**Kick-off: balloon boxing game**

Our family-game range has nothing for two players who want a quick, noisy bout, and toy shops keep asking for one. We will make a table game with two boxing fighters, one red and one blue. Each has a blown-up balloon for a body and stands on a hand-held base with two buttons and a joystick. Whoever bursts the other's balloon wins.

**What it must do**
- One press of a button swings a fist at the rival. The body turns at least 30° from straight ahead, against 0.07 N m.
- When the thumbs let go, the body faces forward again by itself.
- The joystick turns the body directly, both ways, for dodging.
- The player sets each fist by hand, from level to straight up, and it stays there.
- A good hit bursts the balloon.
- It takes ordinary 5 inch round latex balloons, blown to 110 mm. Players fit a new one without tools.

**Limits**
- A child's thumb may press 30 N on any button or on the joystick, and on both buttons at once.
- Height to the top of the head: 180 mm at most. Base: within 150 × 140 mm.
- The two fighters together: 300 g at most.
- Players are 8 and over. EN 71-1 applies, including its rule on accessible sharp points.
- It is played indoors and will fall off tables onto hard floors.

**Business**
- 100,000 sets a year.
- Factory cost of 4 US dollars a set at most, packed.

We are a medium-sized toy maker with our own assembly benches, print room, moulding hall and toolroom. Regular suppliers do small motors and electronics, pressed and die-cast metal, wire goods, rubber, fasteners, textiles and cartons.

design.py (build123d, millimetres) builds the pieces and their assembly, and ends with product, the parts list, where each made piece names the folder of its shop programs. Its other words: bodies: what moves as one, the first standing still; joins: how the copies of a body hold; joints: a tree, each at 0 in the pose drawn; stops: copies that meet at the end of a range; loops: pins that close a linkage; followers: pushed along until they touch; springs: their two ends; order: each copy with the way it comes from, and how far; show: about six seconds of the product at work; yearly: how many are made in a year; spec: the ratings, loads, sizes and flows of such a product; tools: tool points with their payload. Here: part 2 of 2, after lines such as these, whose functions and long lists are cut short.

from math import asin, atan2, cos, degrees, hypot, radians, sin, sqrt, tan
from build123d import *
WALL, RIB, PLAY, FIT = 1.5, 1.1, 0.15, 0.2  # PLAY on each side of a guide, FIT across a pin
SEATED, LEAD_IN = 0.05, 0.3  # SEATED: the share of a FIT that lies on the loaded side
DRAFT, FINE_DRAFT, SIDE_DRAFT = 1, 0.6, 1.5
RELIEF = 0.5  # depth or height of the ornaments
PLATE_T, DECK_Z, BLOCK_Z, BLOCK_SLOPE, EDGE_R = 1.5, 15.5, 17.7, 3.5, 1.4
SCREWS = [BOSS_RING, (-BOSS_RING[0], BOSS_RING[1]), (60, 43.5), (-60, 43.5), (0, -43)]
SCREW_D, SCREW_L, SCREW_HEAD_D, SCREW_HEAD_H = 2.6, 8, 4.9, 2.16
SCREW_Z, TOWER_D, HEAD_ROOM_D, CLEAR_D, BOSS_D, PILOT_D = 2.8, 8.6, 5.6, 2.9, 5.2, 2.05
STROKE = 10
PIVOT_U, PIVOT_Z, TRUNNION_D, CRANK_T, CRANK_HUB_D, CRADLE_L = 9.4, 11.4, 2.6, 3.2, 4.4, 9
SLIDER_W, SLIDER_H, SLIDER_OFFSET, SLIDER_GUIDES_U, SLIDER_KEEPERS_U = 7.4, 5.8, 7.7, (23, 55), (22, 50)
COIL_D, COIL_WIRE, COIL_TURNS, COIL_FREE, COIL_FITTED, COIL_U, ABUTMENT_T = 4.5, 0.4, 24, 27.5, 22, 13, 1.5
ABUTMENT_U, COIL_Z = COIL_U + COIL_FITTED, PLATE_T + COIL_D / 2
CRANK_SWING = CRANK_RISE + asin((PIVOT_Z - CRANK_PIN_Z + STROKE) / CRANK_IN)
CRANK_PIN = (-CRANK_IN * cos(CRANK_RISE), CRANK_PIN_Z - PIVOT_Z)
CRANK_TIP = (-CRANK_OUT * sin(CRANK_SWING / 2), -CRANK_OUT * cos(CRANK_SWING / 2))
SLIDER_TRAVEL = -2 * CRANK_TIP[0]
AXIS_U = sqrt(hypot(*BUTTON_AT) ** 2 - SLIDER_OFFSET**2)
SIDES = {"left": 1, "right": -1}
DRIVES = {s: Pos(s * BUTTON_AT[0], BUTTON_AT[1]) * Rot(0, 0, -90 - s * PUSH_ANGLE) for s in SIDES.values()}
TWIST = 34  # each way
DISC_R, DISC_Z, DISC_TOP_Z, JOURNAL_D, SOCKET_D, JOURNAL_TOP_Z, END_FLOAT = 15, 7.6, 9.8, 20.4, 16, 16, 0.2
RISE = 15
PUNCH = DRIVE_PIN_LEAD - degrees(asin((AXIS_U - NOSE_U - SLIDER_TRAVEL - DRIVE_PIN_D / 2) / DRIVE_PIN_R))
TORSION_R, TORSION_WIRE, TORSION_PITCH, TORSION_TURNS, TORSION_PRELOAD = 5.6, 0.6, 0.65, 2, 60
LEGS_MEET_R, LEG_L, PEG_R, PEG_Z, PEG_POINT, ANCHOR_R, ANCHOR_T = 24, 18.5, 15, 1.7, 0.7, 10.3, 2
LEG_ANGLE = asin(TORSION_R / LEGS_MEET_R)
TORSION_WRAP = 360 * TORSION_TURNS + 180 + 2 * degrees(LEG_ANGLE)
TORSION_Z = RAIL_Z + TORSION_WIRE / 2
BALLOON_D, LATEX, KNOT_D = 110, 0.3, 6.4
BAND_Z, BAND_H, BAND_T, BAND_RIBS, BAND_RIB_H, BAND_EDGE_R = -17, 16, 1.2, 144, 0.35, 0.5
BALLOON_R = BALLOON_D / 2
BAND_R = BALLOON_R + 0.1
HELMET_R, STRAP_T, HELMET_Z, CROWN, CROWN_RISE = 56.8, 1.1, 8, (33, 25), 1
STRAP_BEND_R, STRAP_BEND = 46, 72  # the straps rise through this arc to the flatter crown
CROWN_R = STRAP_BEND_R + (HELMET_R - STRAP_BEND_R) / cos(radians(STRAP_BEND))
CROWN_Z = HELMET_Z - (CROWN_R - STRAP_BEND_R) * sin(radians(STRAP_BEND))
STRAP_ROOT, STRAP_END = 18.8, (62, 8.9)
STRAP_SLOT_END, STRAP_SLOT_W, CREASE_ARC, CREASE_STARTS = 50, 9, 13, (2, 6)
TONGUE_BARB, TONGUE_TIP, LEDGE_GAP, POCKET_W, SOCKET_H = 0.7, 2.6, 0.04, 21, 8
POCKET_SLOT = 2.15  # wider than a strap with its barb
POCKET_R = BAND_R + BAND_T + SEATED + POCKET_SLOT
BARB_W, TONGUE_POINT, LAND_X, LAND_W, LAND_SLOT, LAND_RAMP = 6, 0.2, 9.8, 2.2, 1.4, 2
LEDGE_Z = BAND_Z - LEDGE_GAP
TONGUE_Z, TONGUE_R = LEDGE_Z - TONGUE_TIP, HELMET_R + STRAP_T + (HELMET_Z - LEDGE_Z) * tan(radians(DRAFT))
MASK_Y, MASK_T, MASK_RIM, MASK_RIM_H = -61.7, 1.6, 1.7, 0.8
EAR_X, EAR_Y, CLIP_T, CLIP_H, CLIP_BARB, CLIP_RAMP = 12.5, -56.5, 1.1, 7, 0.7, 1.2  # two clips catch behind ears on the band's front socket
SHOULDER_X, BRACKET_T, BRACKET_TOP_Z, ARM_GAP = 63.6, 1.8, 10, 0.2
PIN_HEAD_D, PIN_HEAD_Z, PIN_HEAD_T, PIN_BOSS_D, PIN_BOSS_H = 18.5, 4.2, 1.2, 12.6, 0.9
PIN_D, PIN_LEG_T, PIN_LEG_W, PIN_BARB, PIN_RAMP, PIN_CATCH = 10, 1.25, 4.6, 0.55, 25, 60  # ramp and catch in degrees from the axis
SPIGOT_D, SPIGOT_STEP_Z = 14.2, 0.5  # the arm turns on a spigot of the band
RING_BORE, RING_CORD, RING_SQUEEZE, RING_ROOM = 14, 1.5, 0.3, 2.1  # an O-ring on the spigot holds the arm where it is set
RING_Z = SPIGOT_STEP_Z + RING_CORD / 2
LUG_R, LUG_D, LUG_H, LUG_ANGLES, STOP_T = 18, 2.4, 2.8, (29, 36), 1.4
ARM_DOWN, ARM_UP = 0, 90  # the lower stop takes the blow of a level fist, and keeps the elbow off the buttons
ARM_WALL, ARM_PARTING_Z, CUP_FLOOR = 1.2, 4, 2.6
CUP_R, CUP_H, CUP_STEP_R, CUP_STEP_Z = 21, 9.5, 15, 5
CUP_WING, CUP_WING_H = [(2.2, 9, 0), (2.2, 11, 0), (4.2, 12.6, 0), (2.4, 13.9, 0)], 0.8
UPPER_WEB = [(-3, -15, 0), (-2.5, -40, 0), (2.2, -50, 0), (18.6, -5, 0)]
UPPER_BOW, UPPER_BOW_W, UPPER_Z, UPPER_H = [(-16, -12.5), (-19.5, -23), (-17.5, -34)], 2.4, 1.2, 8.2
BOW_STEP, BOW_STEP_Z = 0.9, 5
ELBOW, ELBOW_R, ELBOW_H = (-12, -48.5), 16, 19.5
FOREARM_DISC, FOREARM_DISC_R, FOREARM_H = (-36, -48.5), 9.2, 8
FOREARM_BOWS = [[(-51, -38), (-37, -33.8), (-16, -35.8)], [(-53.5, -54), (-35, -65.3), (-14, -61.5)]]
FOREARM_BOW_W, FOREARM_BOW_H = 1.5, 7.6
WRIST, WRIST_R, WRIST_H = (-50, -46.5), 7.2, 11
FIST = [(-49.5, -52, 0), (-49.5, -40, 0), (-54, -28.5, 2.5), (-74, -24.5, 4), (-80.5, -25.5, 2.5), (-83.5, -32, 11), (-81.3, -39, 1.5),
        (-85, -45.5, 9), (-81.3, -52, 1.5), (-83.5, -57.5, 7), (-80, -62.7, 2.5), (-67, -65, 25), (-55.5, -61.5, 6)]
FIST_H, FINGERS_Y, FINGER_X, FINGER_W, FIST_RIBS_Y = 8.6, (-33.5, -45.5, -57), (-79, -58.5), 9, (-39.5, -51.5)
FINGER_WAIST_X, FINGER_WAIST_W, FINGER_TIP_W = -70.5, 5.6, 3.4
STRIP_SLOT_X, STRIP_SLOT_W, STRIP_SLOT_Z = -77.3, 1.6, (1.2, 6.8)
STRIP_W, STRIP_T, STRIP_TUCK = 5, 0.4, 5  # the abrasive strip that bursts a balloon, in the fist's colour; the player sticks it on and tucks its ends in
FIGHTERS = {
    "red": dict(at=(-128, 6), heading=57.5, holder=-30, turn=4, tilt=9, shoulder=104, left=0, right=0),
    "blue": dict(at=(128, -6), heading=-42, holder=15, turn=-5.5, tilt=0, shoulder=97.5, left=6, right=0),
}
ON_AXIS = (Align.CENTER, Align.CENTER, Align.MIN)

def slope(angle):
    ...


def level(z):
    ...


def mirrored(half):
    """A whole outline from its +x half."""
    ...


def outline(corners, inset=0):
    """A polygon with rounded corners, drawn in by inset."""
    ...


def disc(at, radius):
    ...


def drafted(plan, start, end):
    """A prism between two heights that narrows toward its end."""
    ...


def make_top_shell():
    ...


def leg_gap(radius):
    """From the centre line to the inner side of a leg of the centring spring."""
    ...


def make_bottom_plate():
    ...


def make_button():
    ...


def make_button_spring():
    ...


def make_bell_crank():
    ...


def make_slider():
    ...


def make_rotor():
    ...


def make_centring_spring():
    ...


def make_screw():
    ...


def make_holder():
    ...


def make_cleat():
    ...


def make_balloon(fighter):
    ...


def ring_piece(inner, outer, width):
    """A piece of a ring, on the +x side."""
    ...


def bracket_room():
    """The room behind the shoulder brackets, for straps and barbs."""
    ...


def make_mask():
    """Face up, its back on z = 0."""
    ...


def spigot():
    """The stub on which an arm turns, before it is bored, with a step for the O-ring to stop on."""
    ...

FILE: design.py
def pin_hole():
    bore, back_z = (PIN_D + FIT) / 2, -ARM_GAP - BRACKET_T - 0.5
    with BuildPart() as hole:
        with BuildSketch(Plane.XZ):
            Polygon((0, back_z), (bore, back_z), (bore + 0.06, PIN_HEAD_Z - 0.8), (bore + 0.45, PIN_HEAD_Z), (0, PIN_HEAD_Z), align=None)
        revolve(axis=Axis.Z)
    return hole.part


def make_band():
    inner = BAND_R
    outer, face_x, socket_w = inner + BAND_T, SHOULDER_X - ARM_GAP, POCKET_W + 2 * BAND_T
    pitch = 360 / BAND_RIBS
    shoulders = [Plane((s * SHOULDER_X, 0, 0), (0, s, 0), (s, 0, 0)) for s in SIDES.values()]
    ribs = [a for a in (pitch * (k + 0.5) for k in range(BAND_RIBS)) if 14 < a % 90 < 76 and abs(a - 270) > 23]
    with BuildPart() as band:
        with BuildSketch(level(BAND_Z)):
            Circle(outer)
        extrude(amount=BAND_H, taper=FINE_DRAFT)
        with BuildSketch(level(BAND_Z)):
            with Locations(*[Rot(0, 0, a) * Pos(outer - 0.2, 0) for a in ribs]):
                Rectangle(2 * BAND_RIB_H + 0.4, 1.5)
        extrude(amount=BAND_H, taper=FINE_DRAFT)
        # Shoulder brackets, each with its spigot and the two lugs that end the arm's swing
        with BuildPart():
            with BuildSketch(level(BAND_Z)):
                with PolarLocations((BALLOON_R + face_x + 1) / 2, 2):
                    Rectangle(face_x + 1 - BALLOON_R + 2, socket_w + 1.2)
            extrude(amount=BRACKET_TOP_Z - BAND_Z, taper=FINE_DRAFT)
            Box(2 * face_x, BALLOON_D, BALLOON_D, mode=Mode.INTERSECT)
            add(bracket_room(), mode=Mode.SUBTRACT)
            with BuildSketch(level(BAND_Z)):
                Circle(inner + 0.4)
            extrude(amount=BRACKET_TOP_Z - BAND_Z, taper=-FINE_DRAFT, mode=Mode.SUBTRACT)
            add([shoulder * spigot() for shoulder in shoulders])
            add([shoulder * pin_hole() for shoulder in shoulders], mode=Mode.SUBTRACT)
            with BuildSketch(*[shoulder.offset(-ARM_GAP) for shoulder in shoulders]):
                for s in SIDES.values():
                    start, end = sorted(270 + s * angle for angle in LUG_ANGLES)
                    SlotArc(Edge.make_circle(LUG_R, start_angle=start, end_angle=end), LUG_D)
            extrude(amount=LUG_H)
        # Sockets for the four straps; the front one has two ears for the mask, which clips here and not on the front strap
        with BuildSketch(level(BAND_Z)):
            with PolarLocations(0, 4):
                add(ring_piece(inner + 0.5, POCKET_R + WALL, socket_w))
            add(outline(mirrored([(socket_w / 2 - 0.4, EAR_Y - 2.3, 0), (EAR_X, EAR_Y - 0.9, 0), (EAR_X, EAR_Y, 0)])))
        extrude(amount=SOCKET_H, taper=FINE_DRAFT)
        with BuildSketch(level(BAND_Z)):
            with PolarLocations(0, 4):
                add(ring_piece(POCKET_R - POCKET_SLOT, POCKET_R, POCKET_W - 0.1))
        extrude(amount=SOCKET_H, taper=-FINE_DRAFT, mode=Mode.SUBTRACT)
        # Lands for the straps' edges, ramped at the sockets' mouths
        with BuildPart():
            with BuildSketch(Plane.XZ):
                land, land_h, mouth_z = POCKET_R - LAND_SLOT, SOCKET_H - LAND_RAMP, BAND_Z + SOCKET_H
                Polygon((inner + 0.7, BAND_Z), (land, BAND_Z), (land - land_h * slope(DRAFT), BAND_Z + land_h), (outer - 0.2, mouth_z), (inner + 0.7, mouth_z), align=None)
            revolve(axis=Axis.Z)
            with BuildSketch(level(BAND_Z)):
                with PolarLocations(inner, 4):
                    with Locations((0, LAND_X), (0, -LAND_X)):
                        Rectangle(SOCKET_H, LAND_W)
            extrude(amount=BAND_H, taper=FINE_DRAFT, mode=Mode.INTERSECT)
        # Bore, its edges rounded for the balloon
        top_z, top_r = BAND_Z + BAND_H, inner - BAND_H * slope(FINE_DRAFT)
        with BuildSketch(Plane.XZ):
            add(outline([(0, BAND_Z - 1, 0), (outer, BAND_Z - 1, 0), (outer, BAND_Z, 0), (inner, BAND_Z, BAND_EDGE_R), (top_r, top_z, BAND_EDGE_R),
                         (top_r + 0.55, top_z, 0), (0, top_z + 1, 0)]))
        revolve(axis=Axis.Z, mode=Mode.SUBTRACT)
    return band.part


def dome(out, pointed=False):
    """The shape that the straps follow, so far outside their inner face; its drafted skirt reaches through the band's sockets."""
    ledge_r = TONGUE_R - STRAP_T + out
    tip_r = ledge_r - TONGUE_POINT if pointed else ledge_r + TONGUE_TIP * slope(DRAFT)
    with BuildPart() as ball:
        with BuildSketch(Plane.XZ):
            with BuildLine():
                bend = CenterArc((HELMET_R - STRAP_BEND_R, HELMET_Z), STRAP_BEND_R + out, DRAFT, STRAP_BEND - DRAFT)
                top = CenterArc((0, CROWN_Z), CROWN_R + out, STRAP_BEND, 89 - STRAP_BEND)
                Polyline(bend @ 0, (ledge_r, LEDGE_Z), (tip_r, TONGUE_Z), (0, TONGUE_Z), (0, (top @ 1).Y), top @ 1)
            make_face()
        revolve(axis=Axis.Z)
    return ball.part.rotate(Axis.Z, 45)


def crown(out, inset=0):
    with BuildPart() as cap:
        with BuildSketch(level(CROWN[1] + 10)):
            Ellipse(CROWN[0] - inset + 0.6, CROWN[1] - inset + 0.6)
        with BuildSketch(level(HELMET_R + 5)):
            Ellipse(CROWN[0] - inset - 0.6, CROWN[1] - inset - 0.6)
        loft(ruled=True)
        add(dome(out), mode=Mode.INTERSECT)
    return cap.part


def helmet_form():
    """The helmet before it is hollowed."""
    outer = HELMET_R + STRAP_T
    quarter = [(STRAP_END[0], -STRAP_END[1], 0), (*STRAP_END, 0), (STRAP_ROOT, STRAP_ROOT, 4)]
    cross = [(*tuple(Vector(x, y).rotate(Axis.Z, 90 * k))[:2], r) for k in range(4) for x, y, r in quarter]
    with BuildPart() as form:
        with BuildSketch(level(TONGUE_Z - 1)):
            add(outline(cross))
        extrude(amount=outer - TONGUE_Z + 5, taper=DRAFT)
        add(dome(STRAP_T, pointed=True), mode=Mode.INTERSECT)
        # A barb in the middle of each tongue
        with BuildPart():
            with BuildSketch(Plane.XZ):
                root, crest = TONGUE_R - STRAP_T / 2, TONGUE_R + TONGUE_BARB
                Polygon((root, TONGUE_Z), (TONGUE_R - TONGUE_POINT, TONGUE_Z), (crest, LEDGE_Z - 0.5), (crest, LEDGE_Z), (root, LEDGE_Z), align=None)
            revolve(axis=Axis.Z)
            with BuildSketch(level(LEDGE_Z)):
                with PolarLocations(TONGUE_R, 4):
                    Rectangle(BARB_W, BARB_W)
            extrude(amount=-2 * TONGUE_TIP, taper=DRAFT, mode=Mode.INTERSECT)
        with BuildSketch(level(15)):
            for k in range(4):
                root = CROWN[k % 2] - 4
                add(outline([(root, -STRAP_SLOT_W / 2, 0), (STRAP_SLOT_END + 2.5, 0, 0.6), (root, STRAP_SLOT_W / 2, 0)]), rotation=90 * k)
        extrude(amount=outer, taper=-DRAFT, mode=Mode.SUBTRACT)
        add(crown(STRAP_T + CROWN_RISE))
        # Four creases in the crown
        for k in range(4):
            crease = Pos(0, 0, CROWN_Z) * Rot(0, 0, 90 * k)
            with BuildSketch(Plane(crease * Rot(90 + CREASE_STARTS[k % 2], 0, 0))):
                with Locations((0, CROWN_R + STRAP_T + CROWN_RISE + 0.65)):
                    Circle(0.95)
            revolve(axis=Axis.X.located(crease), revolution_arc=CREASE_ARC, mode=Mode.SUBTRACT)
    return form.part


def helmet_room():
    with BuildPart() as room:
        add([dome(0), crown(CROWN_RISE, STRAP_T + 0.3)])
    return room.part


def make_helmet():
    # Its straps are limp PP, moulded in the bow that they take on the balloon and not as a flat cross
    with BuildPart() as helmet:
        add(helmet_form())
        add(helmet_room(), mode=Mode.SUBTRACT)
    return helmet.part


def make_shoulder_pin():
    shank, crest, ledge_z = PIN_D / 2, PIN_D / 2 + PIN_BARB, -ARM_GAP - BRACKET_T - SEATED
    crest_z, point_r = ledge_z - PIN_BARB / slope(PIN_CATCH), shank - 0.15
    point_z = crest_z - 0.25 - (crest - point_r) / slope(PIN_RAMP)
    rim, rim_z, boss, crown_r = PIN_HEAD_D / 2, PIN_HEAD_Z + PIN_HEAD_T, PIN_BOSS_D / 2, 45
    top_z = rim_z + PIN_BOSS_H + 0.3
    with BuildPart() as pin:
        with BuildSketch(Plane.XZ):
            Polygon((0, PIN_HEAD_Z - 0.1), (rim, PIN_HEAD_Z + 0.08), (rim, rim_z), (rim - 1, rim_z + 0.05), (boss, rim_z + 0.1), (boss, top_z + 1), (0, top_z + 1), align=None)
        revolve(axis=Axis.Z)
        # Ribbed, slightly barrelled boss
        with BuildSketch(Plane.YZ):
            Polygon(*[(0.75 * k, top_z - 0.35 * (k % 2)) for k in range(-9, 10)], (6.75, top_z + 3), (-6.75, top_z + 3), align=None)
        revolve(axis=Axis((0, 0, top_z - crown_r), (0, 1, 0)), mode=Mode.SUBTRACT)
        # Two springy legs; their catches are bevelled, so a wrenched arm comes off unharmed
        with BuildPart():
            with BuildSketch(Plane.XZ):
                Polygon((0, point_z), (point_r, point_z), (crest, crest_z - 0.25), (crest, crest_z), (shank, ledge_z), (shank, rim_z - 0.5), (0, rim_z - 0.5), align=None)
            revolve(axis=Axis.Z)
            Box(PIN_LEG_W, PIN_HEAD_D, PIN_HEAD_D, mode=Mode.INTERSECT)
            Box(PIN_HEAD_D, PIN_D - 2 * PIN_LEG_T, PIN_HEAD_D, mode=Mode.SUBTRACT)
    return pin.part


def make_shoulder_ring():
    with BuildPart() as ring:
        Torus((RING_BORE + RING_CORD) / 2, RING_CORD / 2)
    return ring.part


def strip_slots():
    """The slots above and below the knuckles; each is formed by a slide."""
    slots = []
    for start, way in ((FINGERS_Y[0] + 4, 1), (FINGERS_Y[2] - 1.5, -1)):
        with BuildPart() as slot:
            with BuildSketch(Plane((STRIP_SLOT_X, start, sum(STRIP_SLOT_Z) / 2), (0, 0, 1), (0, way, 0))):
                RectangleRounded(STRIP_SLOT_Z[1] - STRIP_SLOT_Z[0], STRIP_SLOT_W, 0.25)
            extrude(amount=7)
        slots.append(slot.part)
    return slots


def make_abrasive_strip():
    """As it lies over the knuckles, from slot to slot."""
    wall_x = STRIP_SLOT_X - STRIP_SLOT_W / 2
    middle_y = FINGERS_Y[1]
    with BuildPart() as strip:
        with BuildSketch():
            add(outline(FIST, -STRIP_T))
            with Locations((wall_x + STRIP_T, middle_y)):
                Rectangle(2 * CUP_R, 3 * CUP_R, align=(Align.MAX, Align.CENTER), mode=Mode.INTERSECT)
            with BuildSketch(mode=Mode.SUBTRACT):
                add(outline(FIST))
                with Locations((wall_x, middle_y)):
                    Rectangle(2 * CUP_R, 3 * CUP_R, align=(Align.MAX, Align.CENTER), mode=Mode.INTERSECT)
            ends = [y for x, y, _ in FIST if x < wall_x]
            with Locations((wall_x, (max(ends) + min(ends)) / 2)):
                Rectangle(2 * STRIP_T + 0.2, max(ends) - min(ends) - 2 * STRIP_TUCK, mode=Mode.SUBTRACT)
        extrude(amount=STRIP_W / 2, both=True)
    return strip.part


def bow(points, width):
    with BuildSketch() as sketch:
        SlotArc(Edge.make_three_point_arc(*points), width)
    return sketch.sketch


def parted(plan, low, high):
    """A prism of the arm, drafted both ways from the parting."""
    return [drafted(plan, ARM_PARTING_Z, end) for end in (low, high)]


def make_left_arm():
    t, p, floor = ARM_WALL, ARM_PARTING_Z, CUP_FLOOR
    with BuildSketch() as web_pocket:
        add(outline(UPPER_WEB, t))
        add([disc((0, 0), CUP_R + 0.3), disc(ELBOW, ELBOW_R + 0.3)], mode=Mode.SUBTRACT)
    with BuildSketch() as back_rib:
        low, high = (Vector(corner[:2]) for corner in UPPER_WEB[2:])
        SlotCenterPoint((low + high) / 2, high, 1.6)
    with BuildSketch() as fist_room:
        add(outline(FIST, t))
        add(disc(WRIST, WRIST_R), mode=Mode.SUBTRACT)
        with Locations(*[(STRIP_SLOT_X + 3, y) for y in FIST_RIBS_Y]):
            Rectangle(30, 1, align=(Align.MIN, Align.CENTER), mode=Mode.SUBTRACT)
    with BuildPart() as arm:
        # Upper arm: a rimmed web between a stepped bow and a rib
        add([drafted(outline(UPPER_WEB), p, UPPER_H), *parted(bow(UPPER_BOW, UPPER_BOW_W), UPPER_Z, BOW_STEP_Z), *parted(back_rib.sketch, UPPER_Z, UPPER_H)])
        add(drafted(bow([(x + BOW_STEP / 2 - 0.1, y) for x, y in UPPER_BOW], UPPER_BOW_W - BOW_STEP), BOW_STEP_Z, UPPER_H))
        extrude(web_pocket.sketch.moved(Pos(0, 0, UPPER_H - 1.4)), amount=2, mode=Mode.SUBTRACT)
        extrude(web_pocket.sketch.moved(Pos(0, 0, p)), amount=UPPER_H - 1.4 - t - p, mode=Mode.SUBTRACT)
        # Forearm: a ribbed disc between two bows
        for points in FOREARM_BOWS:
            add(parted(bow(points, FOREARM_BOW_W), UPPER_Z, FOREARM_BOW_H))
        add(drafted(disc(FOREARM_DISC, FOREARM_DISC_R), p, FOREARM_H))
        with BuildSketch(level(p)):
            with Locations(FOREARM_DISC):
                Circle(FOREARM_DISC_R - t)
                Rectangle(2 * FOREARM_DISC_R, RIB, mode=Mode.SUBTRACT)
            add([disc(WRIST, WRIST_R + 0.3), disc(ELBOW, ELBOW_R + 0.3)], mode=Mode.SUBTRACT)
        extrude(amount=FOREARM_H - t - p, mode=Mode.SUBTRACT)
        # Fist: hollow, with two ribs inside and three armoured fingers outside
        add([*parted(outline(FIST), 0, FIST_H), *parted(disc(WRIST, WRIST_R), 0, WRIST_H)])
        add(drafted(fist_room.sketch, 0, FIST_H - t), mode=Mode.SUBTRACT)
        add(strip_slots(), mode=Mode.SUBTRACT)
        front, back = FINGER_X
        half = [(back, FINGER_W, 1.4), (FINGER_WAIST_X + 1.6, FINGER_W, 0), (FINGER_WAIST_X, FINGER_WAIST_W, 0), (front, FINGER_TIP_W, 0.8)]
        finger = outline([(x, w / 2, r) for x, w, r in half] + [(x, -w / 2, r) for x, w, r in reversed(half)])
        with BuildSketch(level(FIST_H)):
            with Locations(*[(0, y) for y in FINGERS_Y]):
                add(finger)
        extrude(amount=0.9, taper=20)
        with BuildSketch(level(FIST_H + 0.9)):
            with Locations(*[(back - 5.2, y) for y in FINGERS_Y]):
                RectangleRounded(9.1, FINGER_W - 4, 1.4)
        extrude(amount=0.8, taper=20)
        with BuildSketch(level(FIST_H - t)):
            with Locations(*[(back - 5.7, y) for y in FINGERS_Y]):
                RectangleRounded(8.4, FINGER_W - 3, 1)
        extrude(amount=0.9, taper=20, mode=Mode.SUBTRACT)
        with BuildSketch(Plane.YZ.offset(FINGER_WAIST_X)):
            with Locations(*[(y, FIST_H) for y in FIST_RIBS_Y]):
                Polygon((-1.3, 0), (0, -0.3), (1.3, 0), align=None)
        extrude(amount=-FINGER_W - 6, mode=Mode.SUBTRACT)
        with BuildSketch(level(FIST_H + 1)):
            with Locations(*[(back - 3, y) for y in FINGERS_Y]):
                Circle(2)
                Circle(0.9, mode=Mode.SUBTRACT)
        extrude(amount=1.6)
        # Wrist, with a raised bar across its sunken face
        add(drafted(disc(WRIST, WRIST_R - t), 0, WRIST_H - t - 0.7), mode=Mode.SUBTRACT)
        with BuildSketch(level(WRIST_H)):
            with Locations(WRIST):
                Circle(WRIST_R - t)
                Rectangle(2 * WRIST_R, 2.2, rotation=35, mode=Mode.SUBTRACT)
        extrude(amount=-0.8, mode=Mode.SUBTRACT)
        # Elbow: a stepped hollow dome
        r, h = ELBOW_R, ELBOW_H
        with Locations(ELBOW):
            Cylinder(r - t + 0.2, h, align=ON_AXIS, mode=Mode.SUBTRACT)
        with BuildSketch(Plane((*ELBOW, 0), (1, -1, 0), (-1, -1, 0))):
            add(outline([(r - t - 0.05, 0, 0), (r - 0.1, 0, 0), (r, p, 0), (r - 0.2, 10.5, 4), (r - 4, h - 4.5, 0), (r - 5, h - 4.5, 0), (r - 5.2, h - 3.5, 0), (r - 8.5, h - 1.2, 0),
                         (r - 9.5, h - 1.2, 0), (r - 9.8, h, 0.6), (0, h, 0), (0, h - 2, 0), (r - 10.5, h - 2, 0), (r - 5, h - 6, 0), (r - t - 0.25, 10, 3)]))
        revolve(axis=Axis((*ELBOW, 0), (0, 0, 1)))
        with BuildSketch(level(h)):
            with Locations(ELBOW):
                Circle(1.8)
                with PolarLocations(4, 3, 30):
                    Rectangle(6, 1.1)
        extrude(amount=-RELIEF, mode=Mode.SUBTRACT)
        # Shoulder cup, with its hub and the O-ring's seat
        Cylinder(CUP_R - 0.7, CUP_H, align=ON_AXIS, mode=Mode.SUBTRACT)
        bore, seat = (SPIGOT_D + FIT) / 2, SPIGOT_D / 2 + RING_CORD - RING_SQUEEZE
        hub, hub_z, seat_z = seat + t + 0.1, PIN_HEAD_Z - PLAY, SPIGOT_STEP_Z + RING_ROOM
        with BuildSketch(Plane.YZ):
            Polygon((seat + LEAD_IN, 0), (hub, 0), (hub + 0.05, floor - t), (CUP_STEP_R - 0.15, floor - t), (CUP_STEP_R - 0.1, 0),
                    (CUP_STEP_R + 1.1, 0), (CUP_STEP_R + 1.3, CUP_STEP_Z - t), (CUP_R - t - 0.2, CUP_STEP_Z - t), (CUP_R - t, 0), (CUP_R - 0.1, 0), (CUP_R, p),
                    (CUP_R - 0.2, CUP_H - 0.5), (CUP_R - 0.6, CUP_H), (CUP_R - t + 0.1, CUP_H), (CUP_R - t - 0.3, CUP_H - 0.5), (CUP_R - t - 0.4, CUP_STEP_Z + 0.6),
                    (CUP_R - t - 1, CUP_STEP_Z), (CUP_STEP_R, CUP_STEP_Z), (CUP_STEP_R - 0.4, floor), (hub + 0.05, floor), (hub - 0.05, hub_z),
                    (bore, hub_z), (bore, seat_z + 0.2), (bore + 0.2, seat_z), (seat, seat_z), (seat, 0.7), align=None)
        revolve(axis=Axis.Z)
        # Two ribs under the step meet the band's lugs; two wings adorn the floor
        reach = LUG_ANGLES[1] + degrees(asin((LUG_D + STOP_T) / 2 / LUG_R))
        with BuildSketch():
            with Locations(*[Rot(0, 0, angle) * Pos(0, -LUG_R) for angle in (-ARM_DOWN - reach, ARM_UP + reach)]):
                Rectangle(STOP_T, CUP_R - CUP_STEP_R - t)
        extrude(amount=CUP_STEP_Z - t, taper=-FINE_DRAFT)
        with BuildSketch(level(floor)):
            for angle in (0, 180):
                add(outline(mirrored(CUP_WING)), rotation=angle)
        extrude(amount=CUP_WING_H)
        # Rivet heads
        rivets = [(1.5, -26, UPPER_H - 1.4), (5.5, -30.5, UPPER_H - 1.4)]
        rivets += [(FOREARM_DISC[0] + dx, FOREARM_DISC[1] + dy, FOREARM_H) for dx in (-3.5, 4.5) for dy in (-4.8, 4.8)]
        with Locations(*rivets):
            Cone(1.5, 0.8, 1.1, align=ON_AXIS)
        with Locations((*ELBOW, h - 3.4)):
            with PolarLocations(r - 6.7, 8):
                Cone(0.9, 0.6, 1.8, align=ON_AXIS)
    return arm.part


def make_right_arm():
    with BuildPart() as arm:
        add(make_left_arm())
        mirror(about=Plane.YZ, mode=Mode.REPLACE)
    return arm.part


def base_at(f):
    return Pos(*f["at"]) * Rot(0, 0, f["heading"])


def holder_at(f):
    return base_at(f) * Pos(0, 0, RISE) * Rot(0, 0, f["holder"])


def balloon_at(f):
    return holder_at(f) * Rot(0, 0, f["turn"])


def helmet_at(f):
    middle = BAND_Z + BAND_H / 2
    return balloon_at(f) * Pos(0, 0, f["shoulder"] + middle) * Rot(-f["tilt"], 0, 0) * Pos(0, 0, -middle)


def shoulder_at(f, side, raised=0):
    s = SIDES[side]
    return helmet_at(f) * Rot(-raised, 0, 0) * Plane((s * SHOULDER_X, 0, 0), (0, s, 0), (s, 0, 0)).location


def mask_at(f):
    return helmet_at(f) * Pos(0, MASK_Y, 0) * Rot(90, 0, 0)


def strip_at(f, side):
    return shoulder_at(f, side, f[side]) * Pos(0, 0, sum(STRIP_SLOT_Z) / 2) * Rot(0, 90 - 90 * SIDES[side], 0)


def crank_at(f, s):
    return base_at(f) * DRIVES[s] * Pos(PIVOT_U, 0, PIVOT_Z) * Rot(90, 0, 0)


def point(place, *spot):
    return [round(v, 3) for v in (place * Pos(*spot)).position]


def way(place, *direction):
    return [round(v, 5) for v in (place * Pos(*direction)).position - place.position]


if __name__ == "__main__":
    both, red, blue = FIGHTERS.values(), FIGHTERS["red"], FIGHTERS["blue"]
    drives = [base_at(f) * drive for f in both for drive in DRIVES.values()]
    shell, plate, screw, rotor, centring_spring = make_top_shell(), make_bottom_plate(), make_screw(), make_rotor(), make_centring_spring()
    button, button_spring, crank, slider = make_button(), make_button_spring(), make_bell_crank(), make_slider()
    holder, cleat, band, helmet, mask = make_holder(), make_cleat(), make_band(), make_helmet(), make_mask()
    left_arm, right_arm, pin, ring, strip = make_left_arm(), make_right_arm(), make_shoulder_pin(), make_shoulder_ring(), make_abrasive_strip()
    assembly = Compound(children=[
        *[base_at(f) * plate for f in both],  # Bottom plate
        *[base_at(f) * shell for f in both],  # Top shell
        *[base_at(f) * Pos(x, y, SCREW_Z) * Rot(180, 0, 0) * screw for f in both for x, y in SCREWS],  # Screw
        *[drive * button for drive in drives],  # Button
        *[drive * Pos(COIL_U, 0, COIL_Z) * Rot(0, 90, 0) * button_spring for drive in drives],  # Button spring
        *[crank_at(f, s) * crank for f in both for s in SIDES.values()],  # Bell crank
        *[drive * Pos(0, 0, PLATE_T) * slider for drive in drives],  # Slider
        *[base_at(f) * rotor for f in both],  # Rotor
        *[base_at(f) * Pos(0, 0, TORSION_Z) * centring_spring for f in both],  # Centring spring
        *[holder_at(f) * holder for f in both],  # Holder
        *[holder_at(f) * cleat for f in both],  # Cleat
        balloon_at(red) * make_balloon(red),  # Red balloon-1
        helmet_at(red) * band,  # Red band-1
        helmet_at(red) * helmet,  # Red helmet-1
        mask_at(red) * mask,  # Red mask-1
        shoulder_at(red, "left", red["left"]) * left_arm,  # Red left arm-1
        shoulder_at(red, "right", red["right"]) * right_arm,  # Red right arm-1
        *[shoulder_at(red, side) * pin for side in SIDES],  # Red shoulder pin
        *[strip_at(red, side) * strip for side in SIDES],  # Red abrasive strip
        balloon_at(blue) * make_balloon(blue),  # Blue balloon-1
        helmet_at(blue) * band,  # Blue band-1
        helmet_at(blue) * helmet,  # Blue helmet-1
        mask_at(blue) * mask,  # Blue mask-1
        shoulder_at(blue, "left", blue["left"]) * left_arm,  # Blue left arm-1
        shoulder_at(blue, "right", blue["right"]) * right_arm,  # Blue right arm-1
        *[shoulder_at(blue, side) * pin for side in SIDES],  # Blue shoulder pin
        *[strip_at(blue, side) * strip for side in SIDES],  # Blue abrasive strip
        *[shoulder_at(f, side) * Pos(0, 0, RING_Z) * ring for f in both for side in SIDES],  # Shoulder ring
    ])

BLACK, COLOURS, LATEX_COLOURS = "#141417 plastic", {"red": "#dc0f14 plastic", "blue": "#0a46e6 plastic"}, {"red": "#f25a64 plastic", "blue": "#96bef8 plastic"}
pieces = {
    "Bottom plate": {"folder": "bottom_plate", "material": "ABS", "finish": BLACK},
    "Top shell": {"folder": "top_shell", "material": "ABS", "finish": BLACK},
    "Screw": {"bought": f"TAPPING {SCREW_D}x{SCREW_L}"},
    "Button": {"folder": "button", "material": "ABS", "finish": BLACK},
    "Button spring": {"folder": "button_spring", "material": "spring steel", "finish": "steel"},
    "Bell crank": {"folder": "bell_crank", "material": "acetal (POM)", "finish": "white plastic"},
    "Slider": {"folder": "slider", "material": "ABS", "finish": BLACK},
    "Rotor": {"folder": "rotor", "material": "acetal (POM)", "finish": BLACK},
    "Centring spring": {"folder": "centring_spring", "material": "spring steel", "finish": "steel", "flexible": True},
    "Holder": {"folder": "holder", "material": "ABS", "finish": BLACK},
    "Cleat": {"folder": "cleat", "material": "ABS", "finish": BLACK},
    "Shoulder ring": {"bought": f"ORING {RING_BORE}x{RING_CORD}"},
}
for colour, finish in COLOURS.items():
    pieces[f"{colour.title()} balloon"] = {"bought": f"{colour} latex balloon 5 inch", "material": "rubber NR", "finish": LATEX_COLOURS[colour], "grams": 1.5}
    for name in ("band", "left arm", "right arm"):
        pieces[f"{colour.title()} {name}"] = {"folder": name.replace(" ", "_"), "material": "ABS", "finish": finish}
    pieces[f"{colour.title()} helmet"] = {"folder": "helmet", "material": "PP", "finish": finish, "flexible": True}
    pieces[f"{colour.title()} mask"] = {"folder": "mask", "material": "PP", "finish": finish}
    pieces[f"{colour.title()} abrasive strip"] = {"bought": f"{colour} self-adhesive abrasive tape P60, {STRIP_W} wide", "material": "fabric", "finish": finish, "flexible": True, "grams": 0.1}
    pieces[f"{colour.title()} shoulder pin"] = {"folder": "shoulder_pin", "material": "acetal (POM)", "finish": finish}

bodies, joints, stops, loops, followers, springs, joins, order, tools = {"table": []}, [], [], [], [], [], [], [], []
UP, DOWN = [0, 0, 1], [0, 0, -1]

for n, (colour, f) in enumerate(FIGHTERS.items(), 1):
    Colour, base, body, twist = colour.title(), base_at(f), f"{colour} body", f"{colour} twist"
    band_1, helmet_1, mask_1, balloon_1 = (f"{Colour} {name}-1" for name in ("band", "helmet", "mask", "balloon"))
    bodies[body] = [f"Rotor-{n}", f"Holder-{n}", f"Cleat-{n}", balloon_1, band_1, helmet_1, mask_1]
    joints.append({"name": twist, "type": "hinge", "on": "table", "moves": body, "at": point(base, 0, 0, DISC_Z), "axis": UP, "range": [-TWIST, TWIST]})
    stops += [{"joint": twist, "at": s * TWIST, "between": [f"Rotor-{n}", f"Top shell-{n}"]} for s in SIDES.values()]
    meeting = base * Pos(0, -LEGS_MEET_R, TORSION_Z)
    on_rib = point(meeting * Rot(0, 0, -degrees(LEG_ANGLE)), 0, hypot(LEGS_MEET_R - ANCHOR_R, leg_gap(ANCHOR_R)), 0)
    on_peg = point(meeting * Rot(0, 0, degrees(LEG_ANGLE)), 0, (LEGS_MEET_R - PEG_R) * cos(LEG_ANGLE), TORSION_PITCH * TORSION_WRAP / 360)
    springs.append({"copy": f"Centring spring-{n}", "from": ["table", on_rib], "to": [body, on_peg], "window": True})
    joins += [[f"Holder-{n}", f"Rotor-{n}", "snap"], [f"Cleat-{n}", f"Holder-{n}", "snap"], [helmet_1, band_1, "snap"], [mask_1, band_1, "snap"], [band_1, balloon_1, "press"]]
    order += [{"put": [f"Bottom plate-{n}"], "from": UP, "travel": 20},
              {"put": [f"Centring spring-{n}", *(f"Slider-{2 * n - k}" for k in (1, 0))], "from": UP, "travel": 30},
              {"put": [f"Rotor-{n}", *(f"Button spring-{2 * n - k}" for k in (1, 0))], "from": UP, "travel": 30}]
    band_steps = [{"put": [band_1]}]
    head_steps = [{"put": [helmet_1], "from": way(helmet_at(f), *UP), "travel": 90}, {"put": [mask_1], "from": way(mask_at(f), *UP), "travel": 15}]
    for i, (side, s) in enumerate(SIDES.items(), 1):
        k, name, drive, crank_place = 2 * n - 2 + i, f"{colour} {side}", base * DRIVES[s], crank_at(f, s)
        arm_1, pin_1, ring_1, push, across = f"{Colour} {side} arm-1", f"{Colour} shoulder pin-{i}", f"Shoulder ring-{k}", way(drive, 1, 0, 0), way(crank_place, *UP)
        strip_1 = f"{Colour} abrasive strip-{i}"
        bodies |= {f"{name} button": [f"Button-{k}"], f"{name} crank": [f"Bell crank-{k}"], f"{name} slider": [f"Slider-{k}"], f"{name} arm": [arm_1, strip_1]}
        bodies[body] += [pin_1, ring_1]
        reach = [-ARM_DOWN - f[side], ARM_UP - f[side]]
        joints += [
            {"name": f"{name} button", "type": "slide", "on": "table", "moves": f"{name} button", "at": point(drive, 0, 0, DECK_Z), "axis": DOWN, "range": [0, STROKE]},
            {"name": f"{name} crank", "type": "hinge", "on": "table", "moves": f"{name} crank", "at": point(crank_place, 0, 0, 0), "axis": across, "range": [0, degrees(CRANK_SWING)]},
            {"name": f"{name} slider", "type": "slide", "on": "table", "moves": f"{name} slider", "at": point(drive, AXIS_U / 2, 0, PLATE_T + SLIDER_H / 2), "axis": push, "range": [0, SLIDER_TRAVEL]},
            {"name": f"{name} shoulder", "type": "hinge", "on": body, "moves": f"{name} arm", "at": point(shoulder_at(f, side), 0, 0, PIN_HEAD_Z - 1), "axis": way(helmet_at(f), -1, 0, 0),
             "range": reach, "holds_by": [ring_1, arm_1]}]
        loops += [{"between": [f"{name} button", f"{name} crank"], "type": "slot", "at": point(crank_place, *CRANK_PIN, 0), "axis": across, "along": push},
                  {"between": [f"{name} slider", f"{name} crank"], "type": "slot", "at": point(crank_place, *CRANK_TIP, 0), "axis": across, "along": UP}]
        followers.append({"joint": twist, "between": [f"Rotor-{n}", f"Slider-{k}"], "pushed": True})
        stops += [{"joint": f"{name} button", "at": at, "between": [f"Button-{k}", f"{other}-{n}"]} for at, other in ((0, "Top shell"), (STROKE, "Bottom plate"))]
        stops += [{"joint": f"{name} shoulder", "at": at, "between": [arm_1, band_1]} for at in reach]
        springs.append({"copy": f"Button spring-{k}", "from": [f"{name} slider", point(drive, COIL_U, 0, COIL_Z)], "to": ["table", point(drive, ABUTMENT_U, 0, COIL_Z)]})
        joins += [[pin_1, band_1, "snap"], [ring_1, band_1, "press"], [strip_1, arm_1, "glue"]]
        knuckle = min(FIST)
        tools.append({"on": arm_1, "at": point(shoulder_at(f, side, f[side]), s * knuckle[0], knuckle[1], FIST_H / 2), "payload_kg": 0})
        order += [{"group": f"{name} button", "steps": [{"put": [f"Button-{k}"]}, {"put": [f"Bell crank-{k}"], "from": push, "travel": 15}]},
                  {"put": [f"@{name} button"], "from": UP, "travel": 30}]
        outside = {"from": way(helmet_at(f), s, 0, 0), "travel": 20}
        band_steps.append({"put": [ring_1]} | outside)
        head_steps += [{"put": [copy]} | outside for copy in (arm_1, pin_1)]
        head_steps.append({"put": [strip_1], "in_place": "threaded"})
    order += [{"put": [f"Top shell-{n}"], "from": UP, "travel": 45},
              {"put": [f"Screw-{len(SCREWS) * (n - 1) + k + 1}" for k in range(len(SCREWS))], "from": DOWN, "travel": 15},
              {"group": f"{colour} band", "steps": band_steps},
              {"group": f"{colour} holder", "steps": [{"put": [f"Holder-{n}"]}, {"put": [f"Cleat-{n}"], "from": UP, "travel": 15}]},
              # The balloon is blown up inside the band until that grips, then knotted, and its neck drawn into the holder
              {"group": f"{colour} fighter", "steps": [{"put": [f"@{colour} holder"]}, {"put": [f"@{colour} band"], "from": UP, "travel": 40}, {"put": [balloon_1], "in_place": "tied"}]},
              {"put": [f"@{colour} fighter"], "from": UP, "travel": 30},
              *head_steps]


def punch(colour, pressed=None):
    return {f"{colour} {side} button": STROKE * (side == pressed) for side in SIDES} | {f"{colour} twist": -PUNCH * SIDES.get(pressed, 0)}


def change_over(colour):
    return {f"{colour} {side} button": 0.35 * STROKE for side in SIDES} | {f"{colour} twist": 0}


def guard(left, right):
    return {f"{colour} {side} shoulder": angle for colour in FIGHTERS for side, angle in zip(SIDES, (left, right))}


product = {
    "name": "Balloon boxing robots",
    "yearly": 100000,
    "pieces": pieces,
    "bodies": bodies,
    "joins": joins,
    "joints": joints,
    "stops": stops,
    "loops": loops,
    "followers": followers,
    "springs": springs,
    "order": order,
    "tools": tools,
    "spec": {
        "grams": 265,
        "size": [None, None, 177],
        "work": [{"drive": f"{colour} {side} button", "by": "finger", "out": f"{colour} twist", "travel": 30, "newtons": 70} for colour in FIGHTERS for side in SIDES],
        "loads": [{"joint": f"{colour} {side} button", "newtons": 30} for colour in FIGHTERS for side in SIDES],  # a child's thumb, pressing hard
    },
    "show": [
        {"move": guard(50, 30), "seconds": 0.8},
        {"move": punch("red", "left"), "seconds": 0.3},
        {"move": change_over("red") | punch("blue", "right"), "seconds": 0.3},
        {"move": punch("red", "right") | change_over("blue"), "seconds": 0.3},
        {"move": change_over("red") | punch("blue", "left"), "seconds": 0.3},
        {"move": punch("red", "left") | punch("blue"), "seconds": 0.3},
        {"move": punch("red") | guard(10, 55), "seconds": 0.8},
        {"move": punch("red", "right") | punch("blue", "right"), "seconds": 0.3},
        {"move": change_over("red") | change_over("blue"), "seconds": 0.3},
        {"move": punch("red", "left") | punch("blue", "left"), "seconds": 0.3},
        {"move": punch("red") | punch("blue"), "seconds": 0.4},
        {"move": {"red twist": TWIST - 2, "blue twist": 2 - TWIST}, "seconds": 0.4},
        {"move": {"red twist": 2 - TWIST, "blue twist": TWIST - 2}, "seconds": 0.6},
        {"move": {"red twist": 0, "blue twist": 0} | guard(0, 0), "seconds": 0.7},
    ],
}
